**Kick-off: precision cycloidal reducer for a robot joint**

Our customer builds industrial arms and needs a reducer for one main joint, accurate enough for repeatable positioning. We supply a bare precision cycloidal reducer. Motor, brake, encoder and input pinion belong to the arm. Volume is 3,000 a year. This is a premium product: accuracy and life come before cost.

**Duty**
- 129 : 1 with the casing fixed.
- 780 N m at 15 rpm rated, from a servomotor giving 7.2 N m.
- 1,950 N m when accelerating and reversing; 3,900 N m in a rare emergency stop.
- 2,000 N m of tilt and 6 kN of thrust on the output, with no outside bearing.
- 6,000 hours at rated torque and speed.
- Backlash under one arc minute.

**Fit**
- Arm side: a 160 H7 bore and sixteen M8 threads on a 176 mm circle, at 6 and 15 degrees either side of each diagonal. Screws enter from the output side.
- Driven link: a 40 mm spigot, 5 mm long, and eighteen M8 screws in three equal groups. Each group has four on a 55 mm radius, at ±7.5 and ±22.5 degrees from its middle, and two on 43 mm, at ±15 degrees.
- Motor pinion, on the joint's axis: 15 teeth, module 1.25, 20 degrees, unshifted, tips turned to 20.8 mm.
- Room: 185 mm square, 90 mm high. Mass: at most 10.5 kg.

**Environment**
Factory hall, any attitude. The arm's casting closes the lubricant space on the input side, round the 160 mm bore. Nothing may leak there or at the output.

**Our shop**
We are a precision machining and grinding shop. On round work we can grind curved profiles, but we have no form-dressed wheels for lobes, teeth or lengthwise grooves. Skilled fitters can measure and select parts, but not scrape or lap them.

---

**Splitting 129 : 1**

A single cycloid stage at 129 : 1 needs about 129 pins. The arm's bore holds the pin circle to about 140 mm, where 129 pins stand π × 140 / 129 = 3.4 mm apart, too close for any useful pin. So I put a spur stage in front. Forty pins stand 11 mm apart and can be 6 mm thick. With the arm's 15-tooth pinion and 48-tooth gears the ratio is 1 + 40 × 48 / 15 = 129.

The pinion turns three gears, each on its own crankshaft. The cranks make two discs orbit inside the pins, and carry the discs' slow turn to the output. Two cranks would be cheaper, but each bearing would take half as much load again, and roller life falls with the 10/3 power, to about a quarter. One disc instead of two would leave a rotating force of 780 / (40 × 0.0013) = 15 kN unbalanced. Two discs half a turn apart cancel it, apart from a couple.

The gears are 66 mm across on a 41 mm radius, so they reach 74 mm from the axis. That is outside the pin ring's bore, 69.75 mm in radius, so they can't lie between the carrier's halves. They go above the carrier, 6 mm inside the arm's bore. Unshifted, 48 and 15 teeth would mesh at 39.4 mm; a profile shift of 1.48 brings them to 41. As 48 + 15 divides by three, all three gears stand alike on their cranks.

**Forces on cranks and discs**

At 780 N m each of the six disc bearings takes 780 / (6 × 0.041) = 3.2 kN from the torque, plus a rotating part of 15 / 6 = 2.5 kN. I estimate a mean of 4.4 kN. Caged needles of 26 × 36 mm, running directly on the eccentrics and in the discs, have C = 26 kN. At 15 × 40 = 600 rpm that gives about 10,000 hours.

Each crank turns in two 15 × 35 mm taper roller bearings of 17.5 kN. Their mean load of about 3.4 kN gives 6,500 hours, but the upper one also bears the gear and comes to about 4,900. A 40 mm cup would cure that, but would leave only 2.7 mm of steel between its seat and the main raceway, against 5.2 mm now. I keep the smaller bearing.

Discs, cranks and gears are 16MnCr5, carburised where they roll. The crank's spline and its 10 mm neck stay uncarburised and tough. At 1,950 N m, with some 15% lost on the way, the neck carries 1,950 / (3 × 40 × 0.85) = 19 N m, a shear of 16 × 19,000 / (π × 10³) = 97 MPa. With bending, notches and reversal I estimate a safety of about 1.45.

**Carrying the arm's tilt**

The output needs its own main bearings. I use two rows of forty 8.5 mm balls, 45 mm apart, at 40 degrees and back to back. Their lines of force meet the axis 45 + 136 × tan 40° = 159 mm apart, so 2,000 N m becomes 12.6 kN a row. ISO 76 gives a row about 15.7 × 40 × 8.5² × cos 40° = 35 kN static.

Bearings with separate inner rings would be easier to replace, but the 5.2 mm of steel outside the crank bores has no room for them. The inner raceways are therefore ground on the carrier, which is C45, forged and induction-hardened there.

The carrier is a flange with three posts and a plate, joined by six M8 screws and three taper pins. About half the torque crosses that joint. At 37 N m the screws pull about 23 kN each, and friction holds 6 × 23,000 × 0.15 × 0.0487 = 1,010 N m. But the ball rows push the halves apart, at full tilt and thrust by about 1.2 × 12.6 × tan 40° + 6 = 19 kN, which leaves some 870 N m. The upper row's 12.6 kN also pushes the plate sideways, against 119 × 0.15 = 18 kN of friction, and where both pushes line up, the first screw slips at about 870 × (1 − 12.6 / 18) = 260 N m of torque. That is short of the 390 N m rated, so at full tilt the pins must help even there, and more at the 975 N m peak and in an emergency stop. Their shear, and the pressure in their holes, must be worked out before release. Raceways and crank seats are ground with the halves joined, so they stay a pair. One pin stands 1 mm further in, so they go together only one way.

**Accuracy without a form wheel**

A profiled wheel would be the quick way to grind lobes and pin grooves, and we have none. After hardening, tangent strokes of a flat wheel generate the lobes' convex crests. The concave roots are milled gaps, where the wheel runs out. Only the crests touch the pins. I estimate 165 minutes a disc, or 16,500 machine hours a year, which I expect to be the largest cost of this layout.

The housing is sand-cast ductile iron. Forty holes are drilled and their inner halves bored away. A broach piloted in the two ground bearing seats then finishes all the grooves at once, true to the bearings. Pins are bought rollers, picked in classes of 0.002 mm to set the play. The outer rings and the preload spacer keep them endways.

The housing's flange lies round the pins, so the torque goes straight out to the arm's screws. A full 188 mm round would not fit the 185 mm room, so four flats bring it to 167.5 mm. The screws keep their metal in the corners.

The main outer rings are 100Cr6, turned and ground. The upper one stands on a spacer ground to give the preload. The ball cages are moulded in PA6-GF30, and the balls snap in, so that a row is handled as one piece. Behind each crank's upper cup goes a shim from ground classes 0.01 mm apart, picked to the gauged gap plus 0.02 mm.

**Keeping the lubricant in**

A lip seal runs on the carrier's 133 mm rim. The crank bores lie among the link's screws, where a single face ring would take in the screw holes too, so each gets its own pressed cap, and the centre bore a fourth. An O-ring in the spigot seals against the arm's bore. No cable or hose passes through: the pinion and gears fill the centre.

**Building it**

The flange lies posts up and takes the lower cups and balls. The housing, with its lower ring and greased pins, goes over it. The lower disc follows with its cranks, then the upper disc, spacer, upper ring and balls, and the plate. Taper pins draw the plate to where it was ground before the screws are tightened. Upper cups, shims and circlips follow. The gears go on next, each on a spline with one shortened tooth, so none can be fitted out of time. Seal, caps and O-ring finish the job.

Shims, gears and caps can be reached later. A worn raceway on the carrier means a new carrier pair.

**Against the brief**

- Ratio: met, 129 : 1.
- Rated torque from the motor: 7.2 × 129 = 929 N m before losses, so 84% efficiency is enough. To be tested.
- 1,950 N m peak: to be tested, with the crank's neck and the carrier's joint as the points to watch.
- 3,900 N m emergency stop: missed. The needle sets come to about their static rating, and the taper bearings 15 to 25% past theirs. The link's screws, at 37 N m each, hold 23,000 × 0.15 × (12 × 0.055 + 6 × 0.043) = 3,170 N m by friction, which is also short. The cranks' necks see up to twice their peak shear, 2 × 97 = 194 MPa; neither they nor the carrier's pins are shown to hold, and both need a strength calculation first. Units that have seen such stops need a check for noise and drag. Before release, all six taper bearings must get longer rollers at the same 35 mm outside diameter, for at least 25% more static rating; cranks and carrier grow with them, into the 11 mm of height still free. Also before release, a diamond-coated friction foil must go between flange and link, with a friction above 0.15 × 3,900 / 3,170 = 0.185. Neither change is in the model yet: it still has the shorter taper bearings, with cranks and carrier to suit, and no foil.
- 6,000 hours: missed at the upper taper bearings, at about 4,900. The needle sets pass by calculation, the lower tapers by only 8%, on an estimated load. The longer rollers must also bring the upper ones to at least 17.5 × (6,000 / 4,900)^0.3 = 18.6 kN; a quarter more length gives about 17.5 × 1.25^(7/9) = 20.8 kN, a margin for both.
- Tilt and thrust: the rows have static margin; life is to be tested, and the carrier's pins are to be calculated.
- Backlash: 0.55 arc minute in the cycloid mesh and 0.2 in the gears, before the scatter of grooves and lobes. To be tested on every unit.
- Room: met, 167.5 mm square and 79 mm high, with 11 mm left for the longer bearings.
- Mass: about 9.3 kg estimated, before bearings, cranks and carrier grow; to be weighed with them.
- Arm, link and pinion interfaces: met as given.
- Sealing: every path is closed, to be tested in all attitudes.
- Shop limits: met for lobes and grooves, with no form wheel, and no lapping. How the gears' hardened teeth are finished without one is still to be settled.
- Cost: not costed; disc grinding probably leads it.

design.py (build123d, millimetres) builds the pieces and their assembly, and ends with product, the parts list, where each made piece names the folder of its shop programs. Its other words: bodies: what moves as one, the first standing still; joins: how the copies of a body hold; joints: a tree, each at 0 in the pose drawn; flexible: thin and springy; loops: pins that close a linkage; couples: gears, screws, belts and cables; order: each copy with the way it comes from, and how far; show: about six seconds of the product at work; planet: wheels on a carrier; part_of: the larger machine; yearly: how many are made in a year; spec: the ratings, loads, sizes and flows of such a product.

FILE: design.py
"""RV cycloidal reducer for one joint of an industrial robot, input side up, as sold: without motor and input pinion.

The host's pinion turns three spur gears. Their crankshafts make two cycloid discs orbit inside 40 pins,
and carry the discs' slow turn to the output flange. 1 + 40 x 48 / 15 = 129 : 1 with the housing fixed.
Motor, brake, encoder and cables belong to the arm, whose casting closes the room for the lubricant round the spigot.
A lip seal and four caps close the output side.
"""
import math

from build123d import *


LEAD_IN = 0.5  # chamfer on bores, seats and rims

# Housing; heights count from the output face
RIM_Z = 2  # the output face stands this far proud of the housing
BODY_D = 160
FLANGE_Z, FLANGE_TOP = 22, 50
FLANGE_D, FLANGE_AF = 188, 167.5
BOLT_CIRCLE, BOLT_HOLE = 176, 8.4  # for M8, ISO 273 fine
BOLT_CORNERS = (45, 135, 225, 315)
BOLT_SPREAD = (-15, -6, 6, 15)
DATUM_ANGLE, DATUM_D = 315, 5  # the spot from which the pin grooves are counted
SPIGOT_D, SPIGOT_TOP, SPIGOT_CHAMFER = 159.96, 66, 1  # 160 h7 for the host's H7 bore, once the pressed ring has swelled it by 0.02
CORD_D, CORD_GROOVE_D, CORD_GROOVE_Z, CORD_GROOVE_W = 2, 157, 60, 2.7  # static radial groove, ISO 3601-2
O_RING_BORE = 153  # free; the groove stretches it by 2.6%
SEAT_D = 150  # main bearing seats
SEAL_OD, SEAL_W = 152, 6
RUBBER_PRESS = 0.3  # the rubber rims of seal and caps are so much larger than their bores, ISO 6194-1

# Cycloid stage
PINS, PIN_CIRCLE, PIN_D, PIN_L = 40, 140, 6, 23.8
PIN_GROOVE_D = 6.004  # finished from the ground bearing seats; the pins are picked in classes of 0.002, which sets the play in the mesh
PIN_RING_SWELL = 0.01  # the pressed and preloaded outer rings widen the housing, so the grooves' circle is cut this much smaller than the pins'
MESH_LEAD_IN = 0.3  # on the pins' ends and the lobes' edges
PIN_RING_BORE = PIN_CIRCLE - 0.5  # leaves the pins a little more than half sunk
STAGE_Z, STAGE_W = 24, 24
STAGE_TOP = STAGE_Z + STAGE_W
ECCENTRICITY = 1.3
LOBES = PINS - 1
SHORTENING = ECCENTRICITY * PINS / (PIN_CIRCLE / 2)
# A lobe's crest, its convex part, is ground after hardening. Its flanks are the true curve, set back as by a slight turn, so that 11 to 13 pins
# bear together, with 1430 to 1500 MPa under the rated torque. The tip is relieved, and each flank runs straight on into a round gap, where the wheel runs out.
# Backlash at the output: 0.55 arc minute in this mesh, 0.2 in the spur gears, none in the splines and crank bearings
CREST_PHASE = math.degrees(math.acos((1 + PINS * SHORTENING**2) / ((PINS + 1) * SHORTENING)))  # 0 is the root, 180 the tip
TIP_PHASE, TIP_RELIEF, FLANK_PLAY, GAP_R = 140, 0.03, 0.002, 2.8
LOBE_POINTS = 20  # the curve through them is true within 0.001
LOBE_TURN = 360 / LOBES / 4  # a quarter pitch off the bores, so that one disc turned over is the other
DISC_W, DISC_BORE, DISC_CENTRE_HOLE = 11.85, 36, 34
DISC_MARK_R, DISC_MARK_D = 23.5, 3  # a spot on the face that looks away from the other disc
DISC_PLAY = (STAGE_W - 2 * DISC_W) / 3
WINDOW_GAP = 2  # round the posts: the eccentricity and 0.7

# Main bearings: two rows back to back, their inner raceways ground on the carrier
BALLS, BALL_D, BALL_CIRCLE, CONTACT_ANGLE = 40, 8.5, 136, 40
RACE_R = 0.52 * BALL_D
RING_W, RING_BORE, RING_BALL_Z, RING_PRESS = 12, 139, 10, 0.05
SPACER_T, SPACER_OD = 1, 149.6  # ground to set the preload
CAGE_RATIO = (1 - BALL_D * math.cos(math.radians(CONTACT_ANGLE)) / BALL_CIRCLE) / 2
BALL_RATIO = -CAGE_RATIO * (BALL_CIRCLE / BALL_D + math.cos(math.radians(CONTACT_ANGLE)))
LOWER_BALL_Z = STAGE_Z - RING_BALL_Z
UPPER_BALL_Z = STAGE_TOP + SPACER_T + RING_BALL_Z
POCKET_R, POCKET_BELT = BALL_D / 2 + 0.15, 1.4
# The cage's section, outward and upward from the balls' centre: wide rim, slanted bars with a lip on each side, narrow rim.
# A ball snaps in past the inner lips, which leave 0.3 less than its size, and can't pass the outer ones
CAGE_TOP = [(-3.7, -5.4), (-3.6, -0.5), (-1.7, -0.5), (2.4, 3.3), (2.5, 4.7), (4.05, 4.7)]
CAGE_UNDER = [(4.1, 2.4), (3.6, 2.4), (3.5, 0.4), (1.5, 0.4), (-1.7, -3.0), (-1.8, -5.4)]
SNAP_ANGLE = 55  # the ball's way in, from the cage's plane

# Carrier. Its halves are screwed and pinned together before raceways and crank seats are ground, and stay a pair
CARRIER_D, PLATE_TOP, CENTRE_BORE = 133, 66.5, 38
PLATE_T = PLATE_TOP - STAGE_TOP
CARRIER_ANGLE = -92  # where the first crank stands
CRANK_ANGLES = (0, 120, 240)
POST_ANGLES = (60, 180, 300)
POST_INNER_R, POST_OUTER_R, POST_FLANK_R, POST_CORNER_R, POST_FOOT_R = 31, 56, 28, 6, 0.5
SCREW_R, SCREW_SPREAD = 48.7, 12.2
SCREW_D, SCREW_L, SCREW_HEAD_D, SCREW_HEAD_H, SCREW_KEY = 8, 25, 13, 8, 6
SCREW_PITCH, TAP_DRILL, SCREW_HOLE, COUNTERBORE_D, COUNTERBORE_H = 1.25, 6.8, 9, 14, 8.5
POST_THREAD, POST_DRILL = 18, 22
DOWEL_RADII = (39, 39, 38)  # one stands further in, so that the pair goes together in one position only
# Taper pin ISO 8736, 1 : 50, named by its small end, with a thread to pull it by; driven 1 mm past its first touch
DOWEL_D, DOWEL_L, DOWEL_TAPER, DOWEL_PRESS, DOWEL_THREAD, DOWEL_THREAD_L = 8, 30, 1 / 50, 0.02, 5, 8
DOWEL_IN_POST, DOWEL_SEAT, DOWEL_DRILL, DOWEL_DRILL_D = 14, 16, 18, 7.8
DOWEL_HOLE = DOWEL_D + DOWEL_TAPER * DOWEL_IN_POST - DOWEL_PRESS  # where post and plate meet
DOWEL_MOUTH = DOWEL_HOLE + DOWEL_TAPER * PLATE_T
SEAT_MOUTH = 1.5  # chamfer of the crank seats toward the discs, which clears the needle cages
RECESS_D, RECESS_DEPTH, BORE_CORNER = 70, 1, 0.4  # the driven link bears outside this recess
PILOT_D, PILOT_DEPTH = 40, 13  # H7, for the driven link's spigot and the cap behind it
CENTRE_CAP_W, CRANK_CAP_W, CAP_WALL = 7, 8, 1.5
OUTPUT_ROWS = ((55, (-22.5, -7.5, 7.5, 22.5)), (43, (-15, 15)))  # M8, radius and angles from each post
OUTPUT_THREAD, OUTPUT_DRILL = 12, 16
DRILL_POINT = 140

# First stage. The teeth of a gear and the host's pinion add up to a multiple of three, so all three gears stand alike on their cranks
MODULE, GEAR_TEETH, GEAR_SHIFT, GEAR_BACKLASH = 1.25, 48, 1.48, 0.06
PINION_TEETH = 15  # unshifted, its tips turned to 20.8; contact ratio 1.35
RATIO = 1 + PINS * GEAR_TEETH / PINION_TEETH
CRANK_R = 41
GEAR_D, GEAR_W, GEAR_Z, GEAR_CHAMFER = 66, 7, 69, 0.3
SPLINE_MODULE, SPLINE_TEETH, SPLINE_ANGLE, SPLINE_SHIFT, SPLINE_D = 1.25, 9, 25, 0.8, 14  # stub teeth on a thick core
SPLINE_PRESS, HUB_MINOR_D, HUB_MAJOR_D = 0.02, 11.5, 14.2  # a light press: the shaft's teeth are so much thicker than the hub's spaces
# One tooth of the spline is topped, and one space of the hub is as shallow: a gear goes on only in time with the eccentrics
MASTER_ANGLE, MASTER_R = 5 * 360 / SPLINE_TEETH, 6.3
HUB_MASTER_R = MASTER_R + (HUB_MAJOR_D - SPLINE_D) / 2
GEAR_END_PLAY = 0.1  # between its circlips

# Taper roller bearing 30202 (ISO 355 sizes) of the high-capacity design, with more and longer rollers
# C 17.5 kN, C0 17.8 kN; 3.4 kN at the rated torque give 6500 h at 15 rpm
TAPER_BORE, TAPER_OD, TAPER_T, TAPER_B, TAPER_CW, TAPER_CORNER = 15, 35, 11.75, 11, 10, 0.6
TAPER_ROLLER, TAPER_ROLLER_L, TAPER_N, TAPER_ANGLE, TAPER_LEAN, TAPER_APEX, TAPER_S = 4.7, 8.5, 15, 13.134, 11.067, -57.987, 65.118
# Needle roller and cage assembly, made to size for such cranks and picked by class to run without play
# C 26 kN, C0 29.5 kN; 4.4 kN at the rated torque give 10000 h at 15 rpm
NEEDLE_D, NEEDLE_L, NEEDLES, NEEDLE_SET_W = 5, 10.4, 16, 11.8
WASHER_OD, WASHER_ID, WASHER_T = 33, 16.2, 1  # its hole clears the journal's fillet
# Each crank's shim is picked from ground classes of 0.01, from 0.5 to 1.3: the gap gauged behind its upper cup, plus the preload
SHIM_ID, SHIM_OD, SHIM_T, CRANK_PRELOAD = 25, 34.7, 1, 0.02
# Circlip DIN 472 35 x 1.5
BORE_CLIP_T, BORE_CLIP_LUG, BORE_CLIP_B, BORE_CLIP_HOLE, BORE_CLIP_GAP = 1.5, 5.4, 3.4, 2.5, 6.8
BORE_GROOVE_D, BORE_GROOVE_W = 37, 1.6
# Circlip DIN 471 14 x 1
CLIP_T, CLIP_LUG, CLIP_B, CLIP_HOLE, CLIP_WIDE, CLIP_GAP = 1, 3.5, 2.1, 1.7, 3.4, 3.3
CLIP_GROOVE_D, CLIP_GROOVE_W = 13.4, 1.1

# Crankshaft
LOWER_CUP_Z = STAGE_Z - WASHER_T - TAPER_T  # the backs of the two cups
UPPER_CUP_Z = STAGE_TOP + WASHER_T + TAPER_T
LOWER_GROOVE_Z = LOWER_CUP_Z - BORE_CLIP_T
SHIM_Z = UPPER_CUP_Z - CRANK_PRELOAD
UPPER_GROOVE_Z = SHIM_Z + SHIM_T + BORE_CLIP_T - BORE_GROOVE_W
JOURNAL_D, JOURNAL_L, JOURNAL_FILLET = 15.01, WASHER_T + TAPER_B + LEAD_IN, 0.5  # 15 m5, pressed into the cones
CAM_D, CAM_W = DISC_BORE - 2 * NEEDLE_D, STAGE_W / 2
RELIEF_D, RELIEF_W = 22.8, 1.5  # between the eccentrics, where the wheel runs out
CRANK_Z, CRANK_TOP = STAGE_Z - JOURNAL_L, 79
SPLINE_CHAMFER, JOURNAL_CHAMFER, CENTRE_HOLE_D = 0.8, 0.5, 3
CLIP_GROOVES = (GEAR_Z - CLIP_T, GEAR_Z + GEAR_W + GEAR_END_PLAY + CLIP_T - CLIP_GROOVE_W)
SPLINE_Z = CLIP_GROOVES[0] - 0.9  # the least land behind a circlip
NECK_D, NECK_FILLET, NECK_SWEEP = 10, 1, 8.5  # room for the hob to run out, above the upper cone's seat
NECK_Z = SPLINE_Z - NECK_FILLET
JOURNAL_TOP = NECK_Z - math.sqrt(NECK_SWEEP**2 - (NECK_SWEEP - (JOURNAL_D - NECK_D) / 2) ** 2)
CRANK_TURN = -LOBES * (CARRIER_ANGLE + LOBE_TURN) % 360  # where the lower eccentrics point when lobes and pins mesh

ON_BASE = (Align.CENTER, Align.CENTER, Align.MIN)


def polar(radius, angle):
    return radius * math.cos(math.radians(angle)), radius * math.sin(math.radians(angle))


BOLT_PLACES = [polar(BOLT_CIRCLE / 2, corner + off) for corner in BOLT_CORNERS for off in BOLT_SPREAD]
PIN_PLACES = [polar(PIN_CIRCLE / 2, 360 * k / PINS) for k in range(PINS)]
GROOVE_PLACES = [polar((PIN_CIRCLE - PIN_RING_SWELL) / 2, 360 * k / PINS) for k in range(PINS)]
CRANK_PLACES = [polar(CRANK_R, angle) for angle in CRANK_ANGLES]
SCREW_PLACES = [polar(SCREW_R, post + side * SCREW_SPREAD) for post in POST_ANGLES for side in (-1, 1)]
DOWEL_PLACES = [polar(radius, post) for radius, post in zip(DOWEL_RADII, POST_ANGLES)]
DISC_MARK = polar(DISC_MARK_R, POST_ANGLES[1])
OUTPUT_PLACES = [polar(radius, post + off) for post in POST_ANGLES for radius, offs in OUTPUT_ROWS for off in offs]


def circles(part, diameter, *heights):
    """The round edges of that diameter at those heights."""
    return [e for e in part.edges().filter_by(GeomType.CIRCLE)
            if abs(2 * e.radius - diameter) < 1e-4 and any(abs(e.arc_center.Z - z) < 1e-4 for z in heights)]


def raceway(side, shoulder_d):
    """A raceway's section, heights from the balls' centre toward the open end of the bearing; side 1 outer, -1 inner.
    Gives the groove's centre, its deepest point, the point of contact and where it meets the shoulder."""
    across, along = polar(side, -CONTACT_ANGLE)
    slack = RACE_R - BALL_D / 2
    r, z = BALL_CIRCLE / 2 - slack * across, -slack * along
    shoulder = (shoulder_d / 2, z - side * math.sqrt(RACE_R**2 - (shoulder_d / 2 - r) ** 2))
    return (r, z), (r + side * RACE_R, z), (r + RACE_R * across, z + RACE_R * along), shoulder


def blind_hole(diameter, depth, drill_d, drill_depth, taper=0.0):
    """A tapped or tapered hole down from z = 0, with its chamfer and the drill's point."""
    point = drill_d / 2 / math.tan(math.radians(DRILL_POINT / 2))
    with BuildPart() as hole:
        with BuildSketch(Plane.XZ):
            Polygon((0, 0), (0, -drill_depth - point), (drill_d / 2, -drill_depth), (drill_d / 2, -depth), ((diameter - taper * depth) / 2, -depth),
                    ((diameter - taper * LEAD_IN) / 2, -LEAD_IN), (diameter / 2 + LEAD_IN, 0), align=None)
        revolve(axis=Axis.Z)
    return hole.part


def post_outline(grow=0.0):
    """The section of the post at 60 degrees, hollowed round the cranks beside it, and grown by so much all round."""
    with BuildSketch() as outline:
        Circle(POST_OUTER_R + grow)
        Circle(POST_INNER_R - grow, mode=Mode.SUBTRACT)
        Polygon((0, 0), *[polar(2 * POST_OUTER_R, a) for a in (CRANK_ANGLES[0], POST_ANGLES[0], CRANK_ANGLES[1])], align=None, mode=Mode.INTERSECT)
        with Locations(*CRANK_PLACES[:2]):
            Circle(POST_FLANK_R - grow, mode=Mode.SUBTRACT)
        fillet(outline.vertices(), POST_CORNER_R + grow)
    return outline.sketch


def crest_point(share, grow=0.0):
    """A point of the first lobe's crest, share 0 to 1, and its normal: a shortened epicycloid moved in by the pin's radius, play and relief, and grown by so much."""
    phase = CREST_PHASE + share * (360 - 2 * CREST_PHASE)
    radial, throw = Vector(polar(PIN_CIRCLE / 2, phase / LOBES)), Vector(polar(ECCENTRICITY, PINS * phase / LOBES))
    normal = (radial - throw * PINS).normalized()
    lever = normal.cross(throw.normalized()).length  # a pin's, as a share of the longest
    on_tip = max(1 - abs(180 - phase) / (180 - TIP_PHASE), 0)
    inset = PIN_D / 2 + FLANK_PLAY * lever + TIP_RELIEF * math.sin(on_tip * math.pi / 2) ** 2 - grow
    return radial - throw - normal * inset, normal


def gap_points(grow=0.0):
    """The start, root and end of the round gap on +x, with the disc grown by so much."""
    (crest, normal), radius = crest_point(0, grow), GAP_R - grow
    centre = Vector((radius + crest.dot(normal)) / normal.X, 0)
    end = centre - normal * radius
    return Vector(end.X, -end.Y), centre - Vector(radius, 0), end


def flank(module, teeth, angle, shift, thinner, low_d, high_d):
    """An involute flank from low_d to high_d, as (radius, degrees from the tooth's middle); radial below the base circle."""
    alpha = math.radians(angle)
    base = module * teeth / 2 * math.cos(alpha)
    half = (math.pi / 2 + 2 * shift * math.tan(alpha) - thinner / module) / teeth + math.tan(alpha) - alpha
    first, last = (math.sqrt(max((d / 2 / base) ** 2 - 1, 0)) for d in (low_d, high_d))
    rolls = [first + (last - first) * k / 5 for k in range(6)]
    points = [(base * math.hypot(1, roll), math.degrees(half - roll + math.atan(roll))) for roll in rolls]
    return [(low_d / 2, points[0][1])] * (low_d / 2 < base) + points


def repeated(line, count):
    """The outline that a tooth or lobe gives, taken count times round the axis."""
    with BuildSketch() as outline:
        make_face([edge.rotate(Axis.Z, 360 * k / count) for k in range(count) for edge in line.edges()])
    return outline.sketch


def toothed(teeth, points):
    """A wheel's outline from one flank, with a tooth on +x."""
    (root, foot), (tip, land), pitch = points[0], points[-1], 360 / teeth
    with BuildLine() as tooth:
        for side in (-1, 1):
            line = [polar(r, side * off) for r, off in points]
            if len(line) > 6:
                Line(*line[:2])
            Spline(*line[-6:])
        ThreePointArc(polar(tip, -land), polar(tip, 0), polar(tip, land))
        ThreePointArc(polar(root, foot), polar(root, pitch / 2), polar(root, pitch - foot))
    return repeated(tooth.line, teeth)


def lobed(grow=0.0):
    """The disc's outline, grown by so much."""
    gap, crest = gap_points(grow), [crest_point(k / LOBE_POINTS, grow)[0] for k in range(LOBE_POINTS + 1)]
    with BuildLine() as lobe:
        ThreePointArc(*gap)
        up, down = Line(gap[2], crest[0]), Line(crest[-1], gap[0].rotate(Axis.Z, 360 / LOBES))
        Spline(*crest, tangents=[up % 1, down % 0], tangent_scalars=(1, 1))
    return Face(Wire([edge.rotate(Axis.Z, LOBE_TURN + 360 * k / LOBES) for k in range(LOBES) for edge in lobe.edges()]))


GEAR_FLANK = flank(MODULE, GEAR_TEETH, 20, GEAR_SHIFT, GEAR_BACKLASH, MODULE * (GEAR_TEETH - 2.5 + 2 * GEAR_SHIFT), GEAR_D + GEAR_CHAMFER)
SPLINE_ROOT_D = SPLINE_MODULE * (SPLINE_TEETH - 2.5 + 2 * SPLINE_SHIFT)
SPLINE_FLANK = flank(SPLINE_MODULE, SPLINE_TEETH, SPLINE_ANGLE, SPLINE_SHIFT, -SPLINE_PRESS, SPLINE_ROOT_D, HUB_MAJOR_D)
HUB_FLANK = flank(SPLINE_MODULE, SPLINE_TEETH, SPLINE_ANGLE, SPLINE_SHIFT, 0, HUB_MINOR_D - GEAR_CHAMFER, HUB_MAJOR_D)


def make_housing():
    with BuildPart() as housing:
        with BuildSketch(Plane.XZ):
            Polygon((SEAL_OD / 2, RIM_Z), (BODY_D / 2, RIM_Z), (BODY_D / 2, FLANGE_Z), (FLANGE_D / 2, FLANGE_Z), (FLANGE_D / 2, FLANGE_TOP),
                    (SPIGOT_D / 2, FLANGE_TOP), (SPIGOT_D / 2, SPIGOT_TOP), (SEAT_D / 2, SPIGOT_TOP), (SEAT_D / 2, STAGE_TOP),
                    (PIN_RING_BORE / 2, STAGE_TOP), (PIN_RING_BORE / 2, STAGE_Z), (SEAT_D / 2, STAGE_Z),
                    (SEAT_D / 2, RIM_Z + SEAL_W), (SEAL_OD / 2, RIM_Z + SEAL_W), align=None)
            with Locations((CORD_GROOVE_D / 2, CORD_GROOVE_Z)):
                Rectangle(CORD_D, CORD_GROOVE_W, align=(Align.MIN, Align.MIN), mode=Mode.SUBTRACT)
        revolve(axis=Axis.Z)
        chamfer(circles(housing, SPIGOT_D, SPIGOT_TOP), SPIGOT_CHAMFER)
        chamfer(circles(housing, SEAT_D, SPIGOT_TOP, RIM_Z + SEAL_W) + circles(housing, SEAL_OD, RIM_Z) + circles(housing, BODY_D, RIM_Z)
                + circles(housing, FLANGE_D, FLANGE_Z, FLANGE_TOP), LEAD_IN)
        Box(FLANGE_AF, FLANGE_AF, SPIGOT_TOP, align=ON_BASE, mode=Mode.INTERSECT)  # the four flats
        with Locations(Plane.XY.offset(FLANGE_TOP)):
            with Locations(*BOLT_PLACES):
                Hole(BOLT_HOLE / 2)
            with Locations(polar(BOLT_CIRCLE / 2, DATUM_ANGLE)):
                Cone(0, DATUM_D / 2, DATUM_D / 2, align=(Align.CENTER, Align.CENTER, Align.MAX), mode=Mode.SUBTRACT)
        with BuildSketch(Plane.XY.offset(STAGE_Z)):
            with Locations(*GROOVE_PLACES):
                Circle(PIN_GROOVE_D / 2)
        extrude(amount=STAGE_W, mode=Mode.SUBTRACT)
        with Locations(*[(x, y, STAGE_TOP - LEAD_IN) for x, y in GROOVE_PLACES]):  # leads the pins in
            Cone(PIN_GROOVE_D / 2, PIN_GROOVE_D / 2 + LEAD_IN, LEAD_IN, align=ON_BASE, mode=Mode.SUBTRACT)
    return housing.part


def make_output_flange():
    _, deepest, contact, shoulder = ((r, LOWER_BALL_Z - z) for r, z in raceway(-1, CARRIER_D))
    tapped, tapered = blind_hole(SCREW_D, POST_THREAD, TAP_DRILL, POST_DRILL), blind_hole(DOWEL_HOLE, DOWEL_SEAT, DOWEL_DRILL_D, DOWEL_DRILL, DOWEL_TAPER)
    output, post = blind_hole(SCREW_D, OUTPUT_THREAD, TAP_DRILL, OUTPUT_DRILL), post_outline()
    with BuildPart() as flange:
        with BuildSketch(Plane.XZ):
            with BuildLine():
                Polyline(deepest, (deepest[0], STAGE_Z), (CENTRE_BORE / 2, STAGE_Z), (CENTRE_BORE / 2, PILOT_DEPTH),
                         (PILOT_D / 2, PILOT_DEPTH), (PILOT_D / 2, RECESS_DEPTH), (RECESS_D / 2, RECESS_DEPTH), (RECESS_D / 2 + RECESS_DEPTH, 0),
                         (CARRIER_D / 2, 0), shoulder)
                ThreePointArc(shoulder, contact, deepest)
            make_face()
        revolve(axis=Axis.Z)
        chamfer(circles(flange, CARRIER_D, 0), 2 * LEAD_IN)  # leads the seal's lip on
        fillet(circles(flange, PILOT_D, PILOT_DEPTH), BORE_CORNER)
        chamfer(circles(flange, PILOT_D, RECESS_DEPTH) + circles(flange, 2 * deepest[0], STAGE_Z), LEAD_IN)
        with BuildSketch(Plane.XY.offset(STAGE_Z)):
            with PolarLocations(0, len(POST_ANGLES)):
                add(post)
        extrude(amount=STAGE_W)
        fillet([e for e in flange.edges().filter_by_position(Axis.Z, STAGE_Z - 0.01, STAGE_Z + 0.01) if not e.is_closed], POST_FOOT_R)
        with Locations(*CRANK_PLACES):
            Cylinder(TAPER_OD / 2, STAGE_Z, align=ON_BASE, mode=Mode.SUBTRACT)
            Cone(TAPER_OD / 2 + RECESS_DEPTH + LEAD_IN, TAPER_OD / 2, RECESS_DEPTH + LEAD_IN, align=ON_BASE, mode=Mode.SUBTRACT)  # leads the cap in
            with Locations((0, 0, LOWER_GROOVE_Z)):
                Cylinder(BORE_GROOVE_D / 2, BORE_GROOVE_W, align=ON_BASE, mode=Mode.SUBTRACT)
        chamfer(circles(flange, TAPER_OD, STAGE_Z), SEAT_MOUTH)
        with Locations(Plane.XY.offset(STAGE_TOP)):
            with Locations(*SCREW_PLACES):
                add(tapped, mode=Mode.SUBTRACT)
            with Locations(*DOWEL_PLACES):
                add(tapered, mode=Mode.SUBTRACT)
        with Locations(*OUTPUT_PLACES):
            add(output, rotation=(180, 0, 0), mode=Mode.SUBTRACT)
    return flange.part


def make_carrier_plate():
    _, deepest, contact, shoulder = ((r, UPPER_BALL_Z - STAGE_TOP + z) for r, z in raceway(-1, CARRIER_D))
    with BuildPart() as plate:
        with BuildSketch(Plane.XZ):
            with BuildLine():
                Polyline(deepest, (deepest[0], 0), (CENTRE_BORE / 2, 0), (CENTRE_BORE / 2, PLATE_T), (CARRIER_D / 2, PLATE_T), shoulder)
                ThreePointArc(shoulder, contact, deepest)
            make_face()
        revolve(axis=Axis.Z)
        with Locations(Plane.XY.offset(PLATE_T)):
            with Locations(*CRANK_PLACES):
                Hole(TAPER_OD / 2)
            with Locations(*SCREW_PLACES):
                CounterBoreHole(SCREW_HOLE / 2, COUNTERBORE_D / 2, COUNTERBORE_H)
        with Locations(*DOWEL_PLACES):
            Cone(DOWEL_HOLE / 2, DOWEL_MOUTH / 2, PLATE_T, align=ON_BASE, mode=Mode.SUBTRACT)
        with Locations(*[(x, y, UPPER_GROOVE_Z - STAGE_TOP) for x, y in CRANK_PLACES]):
            Cylinder(BORE_GROOVE_D / 2, BORE_GROOVE_W, align=ON_BASE, mode=Mode.SUBTRACT)
        rims = [e for d in (CARRIER_D, 2 * deepest[0], CENTRE_BORE, COUNTERBORE_D, DOWEL_HOLE, DOWEL_MOUTH) for e in circles(plate, d, 0, PLATE_T)]
        chamfer(rims + circles(plate, TAPER_OD, PLATE_T), LEAD_IN)
        chamfer(circles(plate, TAPER_OD, 0), SEAT_MOUTH)
    return plate.part


def make_cycloid_disc():
    outline, edge, window = lobed(), lobed(-MESH_LEAD_IN), post_outline(WINDOW_GAP)
    with BuildPart() as disc:
        loft([edge, Pos(Z=MESH_LEAD_IN) * outline, Pos(Z=DISC_W - MESH_LEAD_IN) * outline, Pos(Z=DISC_W) * edge], ruled=True)  # the lobes, with a lead-in on each side
        with BuildSketch():
            Circle(DISC_CENTRE_HOLE / 2)
            with PolarLocations(0, len(POST_ANGLES)):
                add(window)
        extrude(amount=DISC_W, mode=Mode.SUBTRACT)
        with Locations(*CRANK_PLACES):
            Cylinder(DISC_BORE / 2, DISC_W, align=ON_BASE, mode=Mode.SUBTRACT)
        chamfer(circles(disc, DISC_BORE, 0, DISC_W), LEAD_IN)
        with Locations(DISC_MARK):
            Cone(DISC_MARK_D / 2, 0, DISC_MARK_D / 2, align=ON_BASE, mode=Mode.SUBTRACT)
    return disc.part


def make_crankshaft():
    """Heights as in the reducer; the lower eccentric points to +x, in line with a tooth of the spline."""
    centre_depth, spline = CENTRE_HOLE_D / 2 / math.tan(math.radians(30)), toothed(SPLINE_TEETH, SPLINE_FLANK)
    with BuildPart() as crank:
        with BuildSketch(Plane.XZ):
            with BuildLine():
                Polyline((NECK_D / 2 + NECK_FILLET, SPLINE_Z), (SPLINE_D / 2, SPLINE_Z), (SPLINE_D / 2, CRANK_TOP), (CENTRE_HOLE_D / 2, CRANK_TOP),
                         (0, CRANK_TOP - centre_depth), (0, CRANK_Z + centre_depth), (CENTRE_HOLE_D / 2, CRANK_Z), (JOURNAL_D / 2, CRANK_Z), (JOURNAL_D / 2, JOURNAL_TOP))
                RadiusArc((JOURNAL_D / 2, JOURNAL_TOP), (NECK_D / 2, NECK_Z), NECK_SWEEP)
                RadiusArc((NECK_D / 2, NECK_Z), (NECK_D / 2 + NECK_FILLET, SPLINE_Z), NECK_FILLET)
            make_face()
            with Locations(*[(CLIP_GROOVE_D / 2, z) for z in CLIP_GROOVES]):
                Rectangle(CLIP_B, CLIP_GROOVE_W, align=(Align.MIN, Align.MIN), mode=Mode.SUBTRACT)
        revolve(axis=Axis.Z)
        chamfer(circles(crank, SPLINE_D, CRANK_TOP), SPLINE_CHAMFER)
        chamfer(circles(crank, JOURNAL_D, CRANK_Z), JOURNAL_CHAMFER)
        with Locations((ECCENTRICITY, 0, STAGE_Z), (-ECCENTRICITY, 0, STAGE_Z + CAM_W)):
            Cylinder(CAM_D / 2, CAM_W, align=ON_BASE)
        chamfer(circles(crank, CAM_D, STAGE_Z, STAGE_TOP), LEAD_IN)
        fillet(circles(crank, JOURNAL_D, STAGE_Z, STAGE_TOP), JOURNAL_FILLET)
        with BuildSketch(Plane.XZ):
            with Locations((RELIEF_D / 2, STAGE_Z + CAM_W)):
                SlotOverall(CAM_W, RELIEF_W, align=(Align.MIN, Align.CENTER))
        revolve(axis=Axis.Z, mode=Mode.SUBTRACT)
        with BuildSketch(Plane.XY.offset(NECK_Z)):
            Circle(JOURNAL_D / 2)
            add(spline, mode=Mode.SUBTRACT)
        extrude(amount=CRANK_TOP - NECK_Z, mode=Mode.SUBTRACT)
        with Locations(Rot(0, 0, MASTER_ANGLE) * Pos(MASTER_R, 0, NECK_Z)):  # tops the master tooth
            Box(SPLINE_D, SPLINE_D, CRANK_TOP - NECK_Z, align=(Align.MIN, Align.CENTER, Align.MIN), mode=Mode.SUBTRACT)
    return crank.part


def make_spur_gear():
    """The hub's master space points to +x, in line with a tooth, so that either face may lie up."""
    teeth, spaces = toothed(GEAR_TEETH, GEAR_FLANK), toothed(SPLINE_TEETH, HUB_FLANK)
    with BuildPart() as gear:
        Cylinder(GEAR_D / 2, GEAR_W, align=ON_BASE)
        Hole(HUB_MINOR_D / 2)
        chamfer(gear.edges().filter_by(GeomType.CIRCLE), GEAR_CHAMFER)
        extrude(teeth, amount=GEAR_W, dir=(0, 0, 1), mode=Mode.INTERSECT)
        with BuildSketch():
            add(spaces)
            with Locations((HUB_MASTER_R, 0)):
                Rectangle(SPLINE_D, SPLINE_D, align=(Align.MIN, Align.CENTER), mode=Mode.SUBTRACT)
        extrude(amount=GEAR_W, dir=(0, 0, 1), mode=Mode.SUBTRACT)
    return gear.part


def make_outer_ring():
    """Its back, which lies against the pin ring, is at z = 0."""
    _, deepest, contact, shoulder = ((r, RING_BALL_Z + z) for r, z in raceway(1, RING_BORE))
    outside = SEAT_D + RING_PRESS
    with BuildPart() as ring:
        with BuildSketch(Plane.XZ):
            with BuildLine():
                Polyline(shoulder, (RING_BORE / 2, 0), (outside / 2, 0), (outside / 2, RING_W), (deepest[0], RING_W), deepest)
                ThreePointArc(deepest, contact, shoulder)
            make_face()
        revolve(axis=Axis.Z)
        chamfer(circles(ring, outside, 0, RING_W) + circles(ring, 2 * deepest[0], RING_W), LEAD_IN)
    return ring.part


def make_ball_cage():
    """The balls' centres lie at z = 0. Each pocket has a straight belt, so that the mould draws along the axis."""
    foot = polar(POCKET_R, 2 * math.degrees(math.atan(POCKET_BELT / POCKET_R)))
    with BuildPart() as pocket:
        with BuildSketch(Plane.XZ):
            with BuildLine():
                RadiusArc((0, POCKET_R), foot, POCKET_R)
                Polyline(foot, (POCKET_R, POCKET_BELT), (POCKET_R, -POCKET_BELT), (foot[0], -foot[1]))
                RadiusArc((foot[0], -foot[1]), (0, -POCKET_R), POCKET_R)
                Line((0, -POCKET_R), (0, POCKET_R))
            make_face()
        revolve(axis=Axis.Z)
    with BuildPart() as cage:
        with BuildSketch(Plane.XZ):
            Polygon(*[(BALL_CIRCLE / 2 + r, z) for r, z in reversed(CAGE_TOP + CAGE_UNDER)], align=None)
        revolve(axis=Axis.Z)
        with PolarLocations(BALL_CIRCLE / 2, BALLS, start_angle=180 / BALLS):
            add(pocket.part, mode=Mode.SUBTRACT)
    return cage.part


def flat_ring(outside, inside, thickness):
    with BuildPart() as ring:
        with BuildSketch():
            Circle(outside / 2)
            Circle(inside / 2, mode=Mode.SUBTRACT)
        extrude(amount=thickness)
    return ring.part


def make_preload_spacer():
    return flat_ring(SPACER_OD, RING_BORE, SPACER_T)


def make_thrust_washer():
    return flat_ring(WASHER_OD, WASHER_ID, WASHER_T)


def make_shim():
    return flat_ring(SHIM_OD, SHIM_ID, SHIM_T)


# Bought parts


def make_ring_pin():
    with BuildPart() as pin:
        Cylinder(PIN_D / 2, PIN_L, align=ON_BASE)
        chamfer(pin.edges().filter_by(GeomType.CIRCLE), MESH_LEAD_IN)
    return pin.part


def make_ball():
    with BuildPart() as ball:
        Sphere(BALL_D / 2)
    return ball.part


def make_needle_set():
    middle = (CAM_D + NEEDLE_D) / 2
    with BuildPart() as needles:
        Cylinder(middle + 0.35 * NEEDLE_D, NEEDLE_SET_W)  # the cage
        Hole(middle - 0.2 * NEEDLE_D)
        with PolarLocations(middle, NEEDLES):
            Cylinder(NEEDLE_D / 2 - 0.01, NEEDLE_L)
    return needles.part


def make_taper_cup():
    slope = math.tan(math.radians(TAPER_ANGLE))
    with BuildPart() as ring:
        Cylinder(TAPER_OD / 2, TAPER_CW, align=ON_BASE)
        fillet(circles(ring, TAPER_OD, 0), TAPER_CORNER)
        Cone(0.04 - TAPER_APEX * slope, 0.04 + (TAPER_CW - TAPER_APEX) * slope, TAPER_CW, align=ON_BASE, mode=Mode.SUBTRACT)
    return ring.part


def make_taper_cone():
    half = math.radians(TAPER_ANGLE - TAPER_LEAN)  # the roller's own taper
    slope = math.tan(math.radians(TAPER_LEAN) - half)
    middle = TAPER_APEX + TAPER_S * math.cos(math.radians(TAPER_LEAN))
    low, high = middle - TAPER_ROLLER_L / 2, middle + TAPER_ROLLER_L / 2  # the raceway lies between two ribs
    r_low, r_high = (low - TAPER_APEX) * slope + 0.05, (high - TAPER_APEX) * slope + 0.05
    cage, sheet = (TAPER_BORE + TAPER_OD) / 4 + 0.2 * TAPER_ROLLER, 0.12 * TAPER_ROLLER
    cage_w = TAPER_ROLLER_L + 1.5
    flare = cage_w / 2 * math.tan(math.radians(TAPER_LEAN))
    with BuildPart() as ring:
        with Locations((0, 0, middle)):
            Cone(cage - flare, cage + flare, cage_w)
            Cone(cage - flare - sheet, cage + flare - sheet, cage_w, mode=Mode.SUBTRACT)
        with Locations(*[Rot(0, 0, 360 * k / TAPER_N) * Pos(0, 0, TAPER_APEX) * Rot(0, TAPER_LEAN, 0) * Pos(0, 0, TAPER_S) for k in range(TAPER_N)]):
            Cone((TAPER_S - TAPER_ROLLER_L / 2) * math.tan(half), (TAPER_S + TAPER_ROLLER_L / 2) * math.tan(half), TAPER_ROLLER_L)
        with BuildSketch(Plane.XZ):
            Polygon((TAPER_BORE / 2, TAPER_T - TAPER_B), (r_low + sheet, TAPER_T - TAPER_B), (r_low + sheet, low), (r_low, low), (r_high, high),
                    (r_high + 0.35 * TAPER_ROLLER, high), (r_high + 0.35 * TAPER_ROLLER, TAPER_T), (TAPER_BORE / 2, TAPER_T), align=None)
        revolve(axis=Axis.Z)
        fillet(circles(ring, TAPER_BORE, TAPER_T), TAPER_CORNER)
    return ring.part


def make_bore_circlip():
    outer = BORE_GROOVE_D / 2  # it presses on the groove's floor
    reach, across = outer - BORE_CLIP_LUG + BORE_CLIP_HOLE, BORE_CLIP_GAP / 2 + BORE_CLIP_HOLE
    turn = math.asin(across / reach)
    with BuildPart() as ring:
        with BuildSketch() as flat:
            Circle(outer + BORE_CLIP_B)
            with Locations((0, -0.2 * BORE_CLIP_B)):
                Circle(outer - 0.8 * BORE_CLIP_B, mode=Mode.SUBTRACT)  # off centre: the ring thins towards its lugs
            with Locations(Rot(0, 0, math.degrees(turn))):
                with Locations((-BORE_CLIP_GAP / 4, -outer)):
                    Rectangle(2 * BORE_CLIP_HOLE + BORE_CLIP_GAP / 2, 2 * BORE_CLIP_LUG)
            mirror(about=Plane.YZ)
            Circle(outer, mode=Mode.INTERSECT)
            Rectangle(BORE_CLIP_GAP, 2 * outer, align=(Align.CENTER, Align.MAX), mode=Mode.SUBTRACT)
            fillet(flat.vertices(), 0.2 * BORE_CLIP_B)
            with Locations(*[(side * across, -reach * math.cos(turn)) for side in (-1, 1)]):
                Circle(BORE_CLIP_HOLE / 2, mode=Mode.SUBTRACT)  # for the pliers
        extrude(amount=BORE_CLIP_T)
    return ring.part


def make_gear_circlip():
    inner, across = CLIP_GROOVE_D / 2, (CLIP_GAP + CLIP_WIDE) / 2
    with BuildPart() as ring:
        with BuildSketch() as flat:
            with Locations((0, 0.2 * CLIP_B)):
                Circle(inner + 0.8 * CLIP_B)  # off centre: the ring thins towards its lugs
            with Locations((-across, -0.6 * inner), (across, -0.6 * inner)):
                Rectangle(CLIP_WIDE, inner + CLIP_LUG, align=(Align.CENTER, Align.MAX))
            Circle(inner + CLIP_LUG, mode=Mode.INTERSECT)
            Circle(inner, mode=Mode.SUBTRACT)
            Rectangle(CLIP_GAP, inner + 2 * CLIP_LUG, align=(Align.CENTER, Align.MAX), mode=Mode.SUBTRACT)
            fillet(flat.vertices(), 0.15 * CLIP_B)
            down = math.sqrt((inner + CLIP_LUG - CLIP_HOLE) ** 2 - across**2)
            with Locations((-across, -down), (across, -down)):
                Circle(CLIP_HOLE / 2, mode=Mode.SUBTRACT)  # for the pliers
        extrude(amount=CLIP_T)
    return ring.part


def make_carrier_screw():
    with BuildPart() as screw:
        Cylinder(SCREW_HEAD_D / 2, SCREW_HEAD_H, align=ON_BASE)
        Cylinder(SCREW_D / 2, SCREW_L, align=(Align.CENTER, Align.CENTER, Align.MAX))
        chamfer(circles(screw, SCREW_HEAD_D, SCREW_HEAD_H) + circles(screw, SCREW_D, -SCREW_L), SCREW_PITCH / 2)
        with BuildSketch(Plane.XY.offset(SCREW_HEAD_H)):
            RegularPolygon(SCREW_KEY / 2, 6, major_radius=False)
        extrude(amount=-0.55 * SCREW_HEAD_H, mode=Mode.SUBTRACT)
    return screw.part


def make_dowel():
    with BuildPart() as pin:
        Cone(DOWEL_D / 2, (DOWEL_D + DOWEL_TAPER * DOWEL_L) / 2, DOWEL_L, align=ON_BASE)
        with Locations((0, 0, DOWEL_L)):
            Hole(DOWEL_THREAD / 2, DOWEL_THREAD_L)
        chamfer(pin.edges().filter_by(GeomType.CIRCLE).filter_by(lambda edge: edge.arc_center.Z in (0, DOWEL_L)), LEAD_IN)
    return pin.part


def make_lip_seal():
    """Its lip is drawn as it lies on the track; free, it is a millimetre smaller."""
    r, room = CARRIER_D / 2, (SEAL_OD + RUBBER_PRESS - CARRIER_D) / 2
    case = [(0.93, 0), (1, 0.1), (1, 0.9), (0.93, 1), (0.76, 1), (0.72, 0.95), (0.72, 0.28)]
    lip = [(0.3, 0.28), (0.25, 0.42), (0.3, 0.56), (0.3, 0.76), (0.36, 0.8), (0.36, 0.88), (0.3, 0.95), (0.23, 0.95), (0, 0.72), (0.205, 0.28), (0.22, 0)]
    with BuildPart() as seal:
        with BuildSketch(Plane.XZ):
            Polygon(*[(r + a * room, b * SEAL_W) for a, b in case], *[(r + a * SEAL_W, b * SEAL_W) for a, b in lip], align=None)
            with Locations((r + 0.34 * SEAL_W, 0.66 * SEAL_W)):
                Circle(0.07 * SEAL_W)  # the garter spring
        revolve(axis=Axis.Z)
    return seal.part


def end_cap(bore, width):
    """A rubber-covered steel cup, its closed face at z = 0."""
    outside = bore + RUBBER_PRESS
    with BuildPart() as cap:
        Cylinder(outside / 2, width, align=ON_BASE)
        chamfer(cap.edges().filter_by(GeomType.CIRCLE), LEAD_IN)
        with Locations((0, 0, CAP_WALL)):
            Cylinder(bore / 2 - CAP_WALL, width, align=ON_BASE, mode=Mode.SUBTRACT)
    return cap.part


def make_crank_cap():
    return end_cap(TAPER_OD, CRANK_CAP_W)


def make_centre_cap():
    return end_cap(PILOT_D, CENTRE_CAP_W)


def make_o_ring():
    """Stretched onto the floor of its groove."""
    with BuildPart() as ring:
        Torus((CORD_GROOVE_D + CORD_D) / 2, CORD_D / 2)
    return ring.part

# Places
UP, DOWN = [0, 0, 1], [0, 0, -1]
OVER = Rot(180, 0, 0)
CARRIER = Rot(0, 0, CARRIER_ANGLE)
CRANKS = [Pos(*polar(CRANK_R, CARRIER_ANGLE + angle)) * Rot(0, 0, CRANK_TURN) for angle in CRANK_ANGLES]
CAMS = [Pos(ECCENTRICITY, 0, STAGE_Z + CAM_W / 2), Pos(-ECCENTRICITY, 0, STAGE_TOP - CAM_W / 2)]
DISCS = [Pos(*polar(ECCENTRICITY, CRANK_TURN), STAGE_Z + DISC_PLAY) * CARRIER,
         Pos(*polar(-ECCENTRICITY, CRANK_TURN), STAGE_TOP - DISC_PLAY) * CARRIER * OVER]
TAPERS = [Pos(0, 0, LOWER_CUP_Z), Pos(0, 0, UPPER_CUP_Z) * OVER]
BALL_ANGLES = [360 * (k + 0.5) / BALLS for k in range(BALLS)]

if __name__ == "__main__":
    disc, crank, gear, ring, cage = make_cycloid_disc(), make_crankshaft(), make_spur_gear(), make_outer_ring(), make_ball_cage()
    washer, pin, ball, needles, cup, cone = make_thrust_washer(), make_ring_pin(), make_ball(), make_needle_set(), make_taper_cup(), make_taper_cone()
    shim, bore_clip, gear_clip, screw, dowel = make_shim(), make_bore_circlip(), make_gear_circlip(), make_carrier_screw(), make_dowel()
    crank_cap = make_crank_cap()
    assembly = Compound(children=[
        Location() * make_housing(),  # Housing-1
        CARRIER * make_output_flange(),  # Output flange-1
        CARRIER * Pos(0, 0, STAGE_TOP) * make_carrier_plate(),  # Carrier plate-1
        *[place * disc for place in DISCS],  # Cycloid disc
        *[place * crank for place in CRANKS],  # Crankshaft
        *[place * Pos(0, 0, GEAR_Z) * Rot(0, 0, MASTER_ANGLE) * gear for place in CRANKS],  # Spur gear
        Pos(0, 0, STAGE_Z) * OVER * ring,  # Outer ring-1
        Pos(0, 0, STAGE_TOP + SPACER_T) * ring,  # Outer ring-2
        Pos(0, 0, STAGE_TOP) * make_preload_spacer(),  # Preload spacer-1
        Pos(0, 0, LOWER_BALL_Z) * OVER * cage,  # Ball cage-1
        Pos(0, 0, UPPER_BALL_Z) * cage,  # Ball cage-2
        *[Pos(*polar(BALL_CIRCLE / 2, a), z) * ball for z in (LOWER_BALL_Z, UPPER_BALL_Z) for a in BALL_ANGLES],  # Ball
        *[Pos(x, y, STAGE_Z + (STAGE_W - PIN_L) / 2) * pin for x, y in PIN_PLACES],  # Ring pin
        *[place * cam * needles for cam in CAMS for place in CRANKS],  # Needle set
        *[place * Pos(0, 0, z) * washer for z in (STAGE_Z - WASHER_T, STAGE_TOP) for place in CRANKS],  # Thrust washer
        *[place * end * cone for end in TAPERS for place in CRANKS],  # Taper cone
        *[place * end * cup for end in TAPERS for place in CRANKS],  # Taper cup
        *[place * Pos(0, 0, SHIM_Z) * shim for place in CRANKS],  # Shim
        *[place * Pos(0, 0, z) * bore_clip for z in (LOWER_GROOVE_Z, SHIM_Z + SHIM_T) for place in CRANKS],  # Bore circlip
        *[place * Pos(0, 0, z) * Rot(0, 0, -90) * gear_clip for z in (GEAR_Z - CLIP_T, GEAR_Z + GEAR_W) for place in CRANKS],  # Gear circlip
        *[CARRIER * Pos(x, y, PLATE_TOP - COUNTERBORE_H) * screw for x, y in SCREW_PLACES],  # Carrier screw
        *[CARRIER * Pos(x, y, STAGE_TOP - DOWEL_IN_POST) * dowel for x, y in DOWEL_PLACES],  # Dowel
        Pos(0, 0, RIM_Z) * make_lip_seal(),  # Lip seal-1
        *[place * Pos(0, 0, LOWER_GROOVE_Z - CRANK_CAP_W) * crank_cap for place in CRANKS],  # Crank cap
        Pos(0, 0, PILOT_DEPTH - CENTRE_CAP_W) * make_centre_cap(),  # Centre cap-1
        Pos(0, 0, CORD_GROOVE_Z + CORD_GROOVE_W / 2) * make_o_ring(),  # O-ring-1
    ])


def copies(name, first, last=None):
    return [f"{name}-{k}" for k in range(first, (last or first) + 1)]


def spot(place):
    return [round(v, 4) for v in place.position]


def put(names, way, travel):
    return {"put": names, "from": way, "travel": travel}


def ball_set(row):
    """A cage is filled from inside, and each ball snaps into its pocket, so that the set is handled as one."""
    across, along = polar(1, SNAP_ANGLE)
    return {"group": f"ball set {row}", "steps": [{"put": copies("Ball cage", row)}] + [
        put(copies("Ball", (row - 1) * BALLS + k + 1), [*polar(-across, a), along if row == 2 else -along], BALL_D + 2) for k, a in enumerate(BALL_ANGLES)]}


TAPER = "taper roller bearing 30202, 15 x 35 x 11.75, high-capacity design, C 17.5 kN"
RATED_TORQUE, HOST_MOTOR_TORQUE = 780, 7.2  # N m, at the output and at the pinion of a 1.5 kW servomotor
THREE = (1, 2, 3)
ROWS = ((1, "lower", LOWER_BALL_Z, -1), (2, "upper", UPPER_BALL_Z, 1))
product = {
    "name": f"RV cycloidal reducer, {RATIO:.0f} : 1",
    "yearly": 3000,
    "part_of": "industrial robot arm",
    "pieces": {
        # only the housing's sides are painted; spigot, flange faces and bores are masked and stay bare iron
        "Housing": {"folder": "housing", "material": "ductile iron", "finish": "#dfe2e0 paint", "inside": "ground steel"},
        "Output flange": {"folder": "output_flange", "material": "steel C45", "finish": "ground steel",
                          "threads": [{"male": False, "d": SCREW_D, "pitch": SCREW_PITCH, "from": [x, y, STAGE_TOP], "to": [x, y, STAGE_TOP - POST_THREAD]} for x, y in SCREW_PLACES]},
        "Carrier plate": {"folder": "carrier_plate", "material": "steel C45", "finish": "ground steel"},
        "Cycloid disc": {"folder": "cycloid_disc", "material": "case-hardening steel 16MnCr5", "finish": "ground steel"},
        "Crankshaft": {"folder": "crankshaft", "material": "case-hardening steel 16MnCr5", "finish": "ground steel"},
        "Spur gear": {"folder": "spur_gear", "material": "case-hardening steel 16MnCr5", "finish": "ground steel"},
        "Outer ring": {"folder": "outer_ring", "material": "bearing steel 100Cr6", "finish": "ground steel"},
        "Ball cage": {"folder": "ball_cage", "material": "PA6-GF30", "finish": "#6e3420 plastic"},
        "Preload spacer": {"folder": "preload_spacer", "material": "spring steel", "finish": "ground steel"},
        "Thrust washer": {"folder": "thrust_washer", "material": "spring steel", "finish": "ground steel"},
        "Shim": {"folder": "shim", "material": "spring steel", "finish": "ground steel"},
        "Ball": {"bought": "BALL 8.5"},
        "Ring pin": {"bought": "needle roller DIN 5402-3, 6 x 23.8, G2", "material": "bearing steel 100Cr6", "finish": "ground steel", "grams": 5.3},
        "Needle set": {"bought": "needle roller and cage assembly (needle bearing) K 26 x 36 x 11.8, C 26 kN", "material": "bearing steel 100Cr6", "finish": "bright steel", "grams": 33},
        "Taper cone": {"bought": TAPER, "material": "bearing steel 100Cr6 ring and rollers, pressed steel cage", "finish": "ground steel", "grams": 34},
        "Taper cup": {"bought": TAPER, "material": "bearing steel 100Cr6", "finish": "ground steel", "grams": 16},
        "Bore circlip": {"bought": "bore circlip DIN 472 35 x 1.5, groove 37 x 1.6", "material": "spring steel", "finish": "blackened spring steel", "grams": 3.3, "flexible": True},
        "Gear circlip": {"bought": "shaft circlip DIN 471 14 x 1, groove 13.4 x 1.1", "material": "spring steel", "finish": "blackened spring steel", "grams": 0.65, "flexible": True},
        "Carrier screw": {"bought": "ISO4762 M8x25", "finish": "blackened steel"},  # class 12.9, 37 N m, with thread-locking compound
        "Dowel": {"bought": "taper pin with internal thread ISO 8736 A 8 x 30, 1 : 50, ground", "material": "steel", "finish": "ground steel", "grams": 11.4},
        "Lip seal": {"bought": "rotary shaft seal 133 x 152 x 6, type A, fkm", "material": "rubber FKM", "finish": "brown rubber", "grams": 45},  # a size tooled for the reducer
        "Crank cap": {"bought": "sealing end cap VK 35 x 8, rubber-covered steel", "material": "rubber NBR", "finish": "black rubber", "grams": 9},
        "Centre cap": {"bought": "sealing end cap VK 40 x 7, rubber-covered steel", "material": "rubber NBR", "finish": "black rubber", "grams": 11},
        "O-ring": {"bought": f"ORING {O_RING_BORE}x{CORD_D}", "material": "rubber NBR", "finish": "black rubber"},  # the host's bore squeezes it by 24%
    },
    "bodies": {
        "housing": ["Housing-1"],
        "carrier": ["Output flange-1", "Carrier plate-1", *copies("Taper cup", 1, 6), *copies("Shim", 1, 3), *copies("Bore circlip", 1, 6),
                    *copies("Carrier screw", 1, 6), *copies("Dowel", 1, 3), *copies("Crank cap", 1, 3), "Centre cap-1"],
        **{f"crank {k}": [f"Crankshaft-{k}", f"Spur gear-{k}", *[f"{name}-{n}" for name in ("Needle set", "Thrust washer", "Taper cone", "Gear circlip") for n in (k, k + 3)]] for k in THREE},
        "lower disc": ["Cycloid disc-1"],
        "upper disc": ["Cycloid disc-2"],
        **{f"{row} cage": [f"Ball cage-{k}", *copies("Ball", (k - 1) * BALLS + 2, k * BALLS)] for k, row, _, _ in ROWS},
        **{f"{row} ball": copies("Ball", (k - 1) * BALLS + 1) for k, row, _, _ in ROWS},
    },
    "joins": [
        *[[name, "Housing-1", "press"] for name in ("Outer ring-1", "Outer ring-2", "Lip seal-1")],
        *[[f"Taper cone-{n}", f"Crankshaft-{k}", "press"] for k in THREE for n in (k, k + 3)],
        *[[name, "Output flange-1", "press"] for name in (*copies("Dowel", 1, 3), *copies("Crank cap", 1, 3), "Centre cap-1")],
        *[[name, "Carrier plate-1", "press"] for name in copies("Dowel", 1, 3)],
        *[[f"Spur gear-{k}", f"Crankshaft-{k}", "press"] for k in THREE],
        *[[name, f"Ball cage-{k}", "snap"] for k, _, _, _ in ROWS for name in copies("Ball", (k - 1) * BALLS + 2, k * BALLS)],
    ],
    "joints": [
        {"name": "Output", "type": "hinge", "on": "housing", "moves": "carrier", "at": [0, 0, 0], "axis": UP},
        *[{"name": f"crank {k}", "type": "hinge", "on": "carrier", "moves": f"crank {k}", "at": spot(place * Pos(0, 0, STAGE_Z + CAM_W)), "axis": UP} for k, place in zip(THREE, CRANKS)],
        *[{"name": name, "type": "hinge", "on": "crank 1", "moves": name, "at": spot(CRANKS[0] * cam), "axis": UP} for name, cam in zip(("lower disc", "upper disc"), CAMS)],
        *[{"name": f"{row} cage", "type": "hinge", "on": "housing", "moves": f"{row} cage", "at": [0, 0, z], "axis": UP} for _, row, z, _ in ROWS],
        *[{"name": f"{row} ball", "type": "hinge", "on": f"{row} cage", "moves": f"{row} ball", "at": [*polar(BALL_CIRCLE / 2, BALL_ANGLES[0]), z],
           "axis": [*polar(side * math.tan(math.radians(CONTACT_ANGLE)), BALL_ANGLES[0]), 1]} for _, row, z, side in ROWS],
    ],
    "loops": [{"between": [name, f"crank {k}"], "at": spot(CRANKS[k - 1] * cam), "axis": UP} for name, cam in zip(("lower disc", "upper disc"), CAMS) for k in (2, 3)],
    "couples": [
        {"follows": "output", "drive": "crank 1", "ratio": -1 / PINS, "between": ["Cycloid disc-1", "Ring pin-30"]},
        *[{"follows": f"{row} ball", "drive": "output", "ratio": BALL_RATIO, "between": [f"Ball-{(k - 1) * BALLS + 1}", race], "friction": True, "planet": True}
          for (k, row, _, _), race in zip(ROWS, ("Output flange-1", "Carrier plate-1"))],
        *[{"follows": f"{row} cage", "drive": "output", "ratio": CAGE_RATIO, "between": [f"Ball-{(k - 1) * BALLS + 1}", f"Outer ring-{k}"], "friction": True, "planet": True}
          for k, row, _, _ in ROWS],
    ],
    "order": [
        # housing, discs, cranks and the carrier pair are measured first, and pins and needle sets picked to suit
        {"put": ["Output flange-1"]},
        put(copies("Bore circlip", 1, 3), DOWN, 15),
        put(copies("Taper cup", 1, 3), UP, 45),
        ball_set(1),
        put(["@ball set 1"], UP, 60),
        # the greased pins go into the empty ring, and stand on the outer ring
        {"group": "pin ring", "steps": [{"put": ["Housing-1"]}, put(["Outer ring-1"], DOWN, 30), put(copies("Ring pin", 1, PINS), UP, 45)]},
        put(["@pin ring"], UP, 65),
        # the disc's spot lies down and the master teeth point one way; the housing turns on its balls until the lobes drop between the pins
        {"group": "disc set", "steps": [
            {"put": ["Cycloid disc-1"]},
            put(copies("Needle set", 1, 3), DOWN, 20),
            put(copies("Crankshaft", 1, 3), UP, 35),
            put(copies("Thrust washer", 1, 3), DOWN, 20),
            put(copies("Taper cone", 1, 3), DOWN, 20)]},
        put(["@disc set"], UP, 65),
        # the upper disc's spot lies up; the wrong way up it doesn't fit both pins and needle sets, and lifts off again
        put(["Cycloid disc-2"], UP, 50),
        put(copies("Needle set", 4, 6), UP, 50),
        put(copies("Thrust washer", 4, 6), UP, 40),
        # while cones and gears are pressed on, each crank stands on an anvil that reaches up through its open bore
        put(copies("Taper cone", 4, 6), UP, 40),
        put(["Preload spacer-1"], UP, 40),
        put(["Outer ring-2"], UP, 40),
        ball_set(2),
        put(["@ball set 2"], UP, 35),
        put(["Carrier plate-1"], UP, 40),
        put(copies("Dowel", 1, 3), UP, 40),  # they draw the plate to where it was ground
        put(copies("Carrier screw", 1, 6), UP, 50),
        put(copies("Taper cup", 4, 6), UP, 35),
        # each cup is loaded while its crank turns, the gap to its groove's far wall is gauged, and the shim picked for it and its circlip
        put(copies("Shim", 1, 3), UP, 25),
        put(copies("Bore circlip", 4, 6), UP, 25),  # a sleeve holds shim and cup down meanwhile; then the drag is checked
        put(copies("Gear circlip", 1, 3), UP, 15),
        put(copies("Spur gear", 1, 3), UP, 15),  # the ram stops on the crank's end, so that the circlip takes none of its force
        put(copies("Gear circlip", 4, 6), UP, 10),
        put(["Lip seal-1"], DOWN, 15),
        put([*copies("Crank cap", 1, 3), "Centre cap-1"], DOWN, 20),
        put(["O-ring-1"], UP, 25),
    ],
    "show": [{"move": {"crank 1": 720}, "seconds": 2}, {"move": {"crank 1": 7200}, "seconds": 4, "steady": True}],
    "spec": {
        "grams": 9300,
        "size": [FLANGE_AF, FLANGE_AF, CRANK_TOP],
        "mates": [["Housing-1", f"PCD {BOLT_CIRCLE}"], ["Output flange-1", f"M{SCREW_D}"]],
        "loads": [{"joint": "output", "newton_metres": RATED_TORQUE}],
        "work": [{"drive": "crank 1", "by": "motor", "out": "output", "travel": 360 / PINS, "newtons": 1000 * RATED_TORQUE,
                  "rated": 1000 * HOST_MOTOR_TORQUE * GEAR_TEETH / PINION_TEETH}],
    },
}
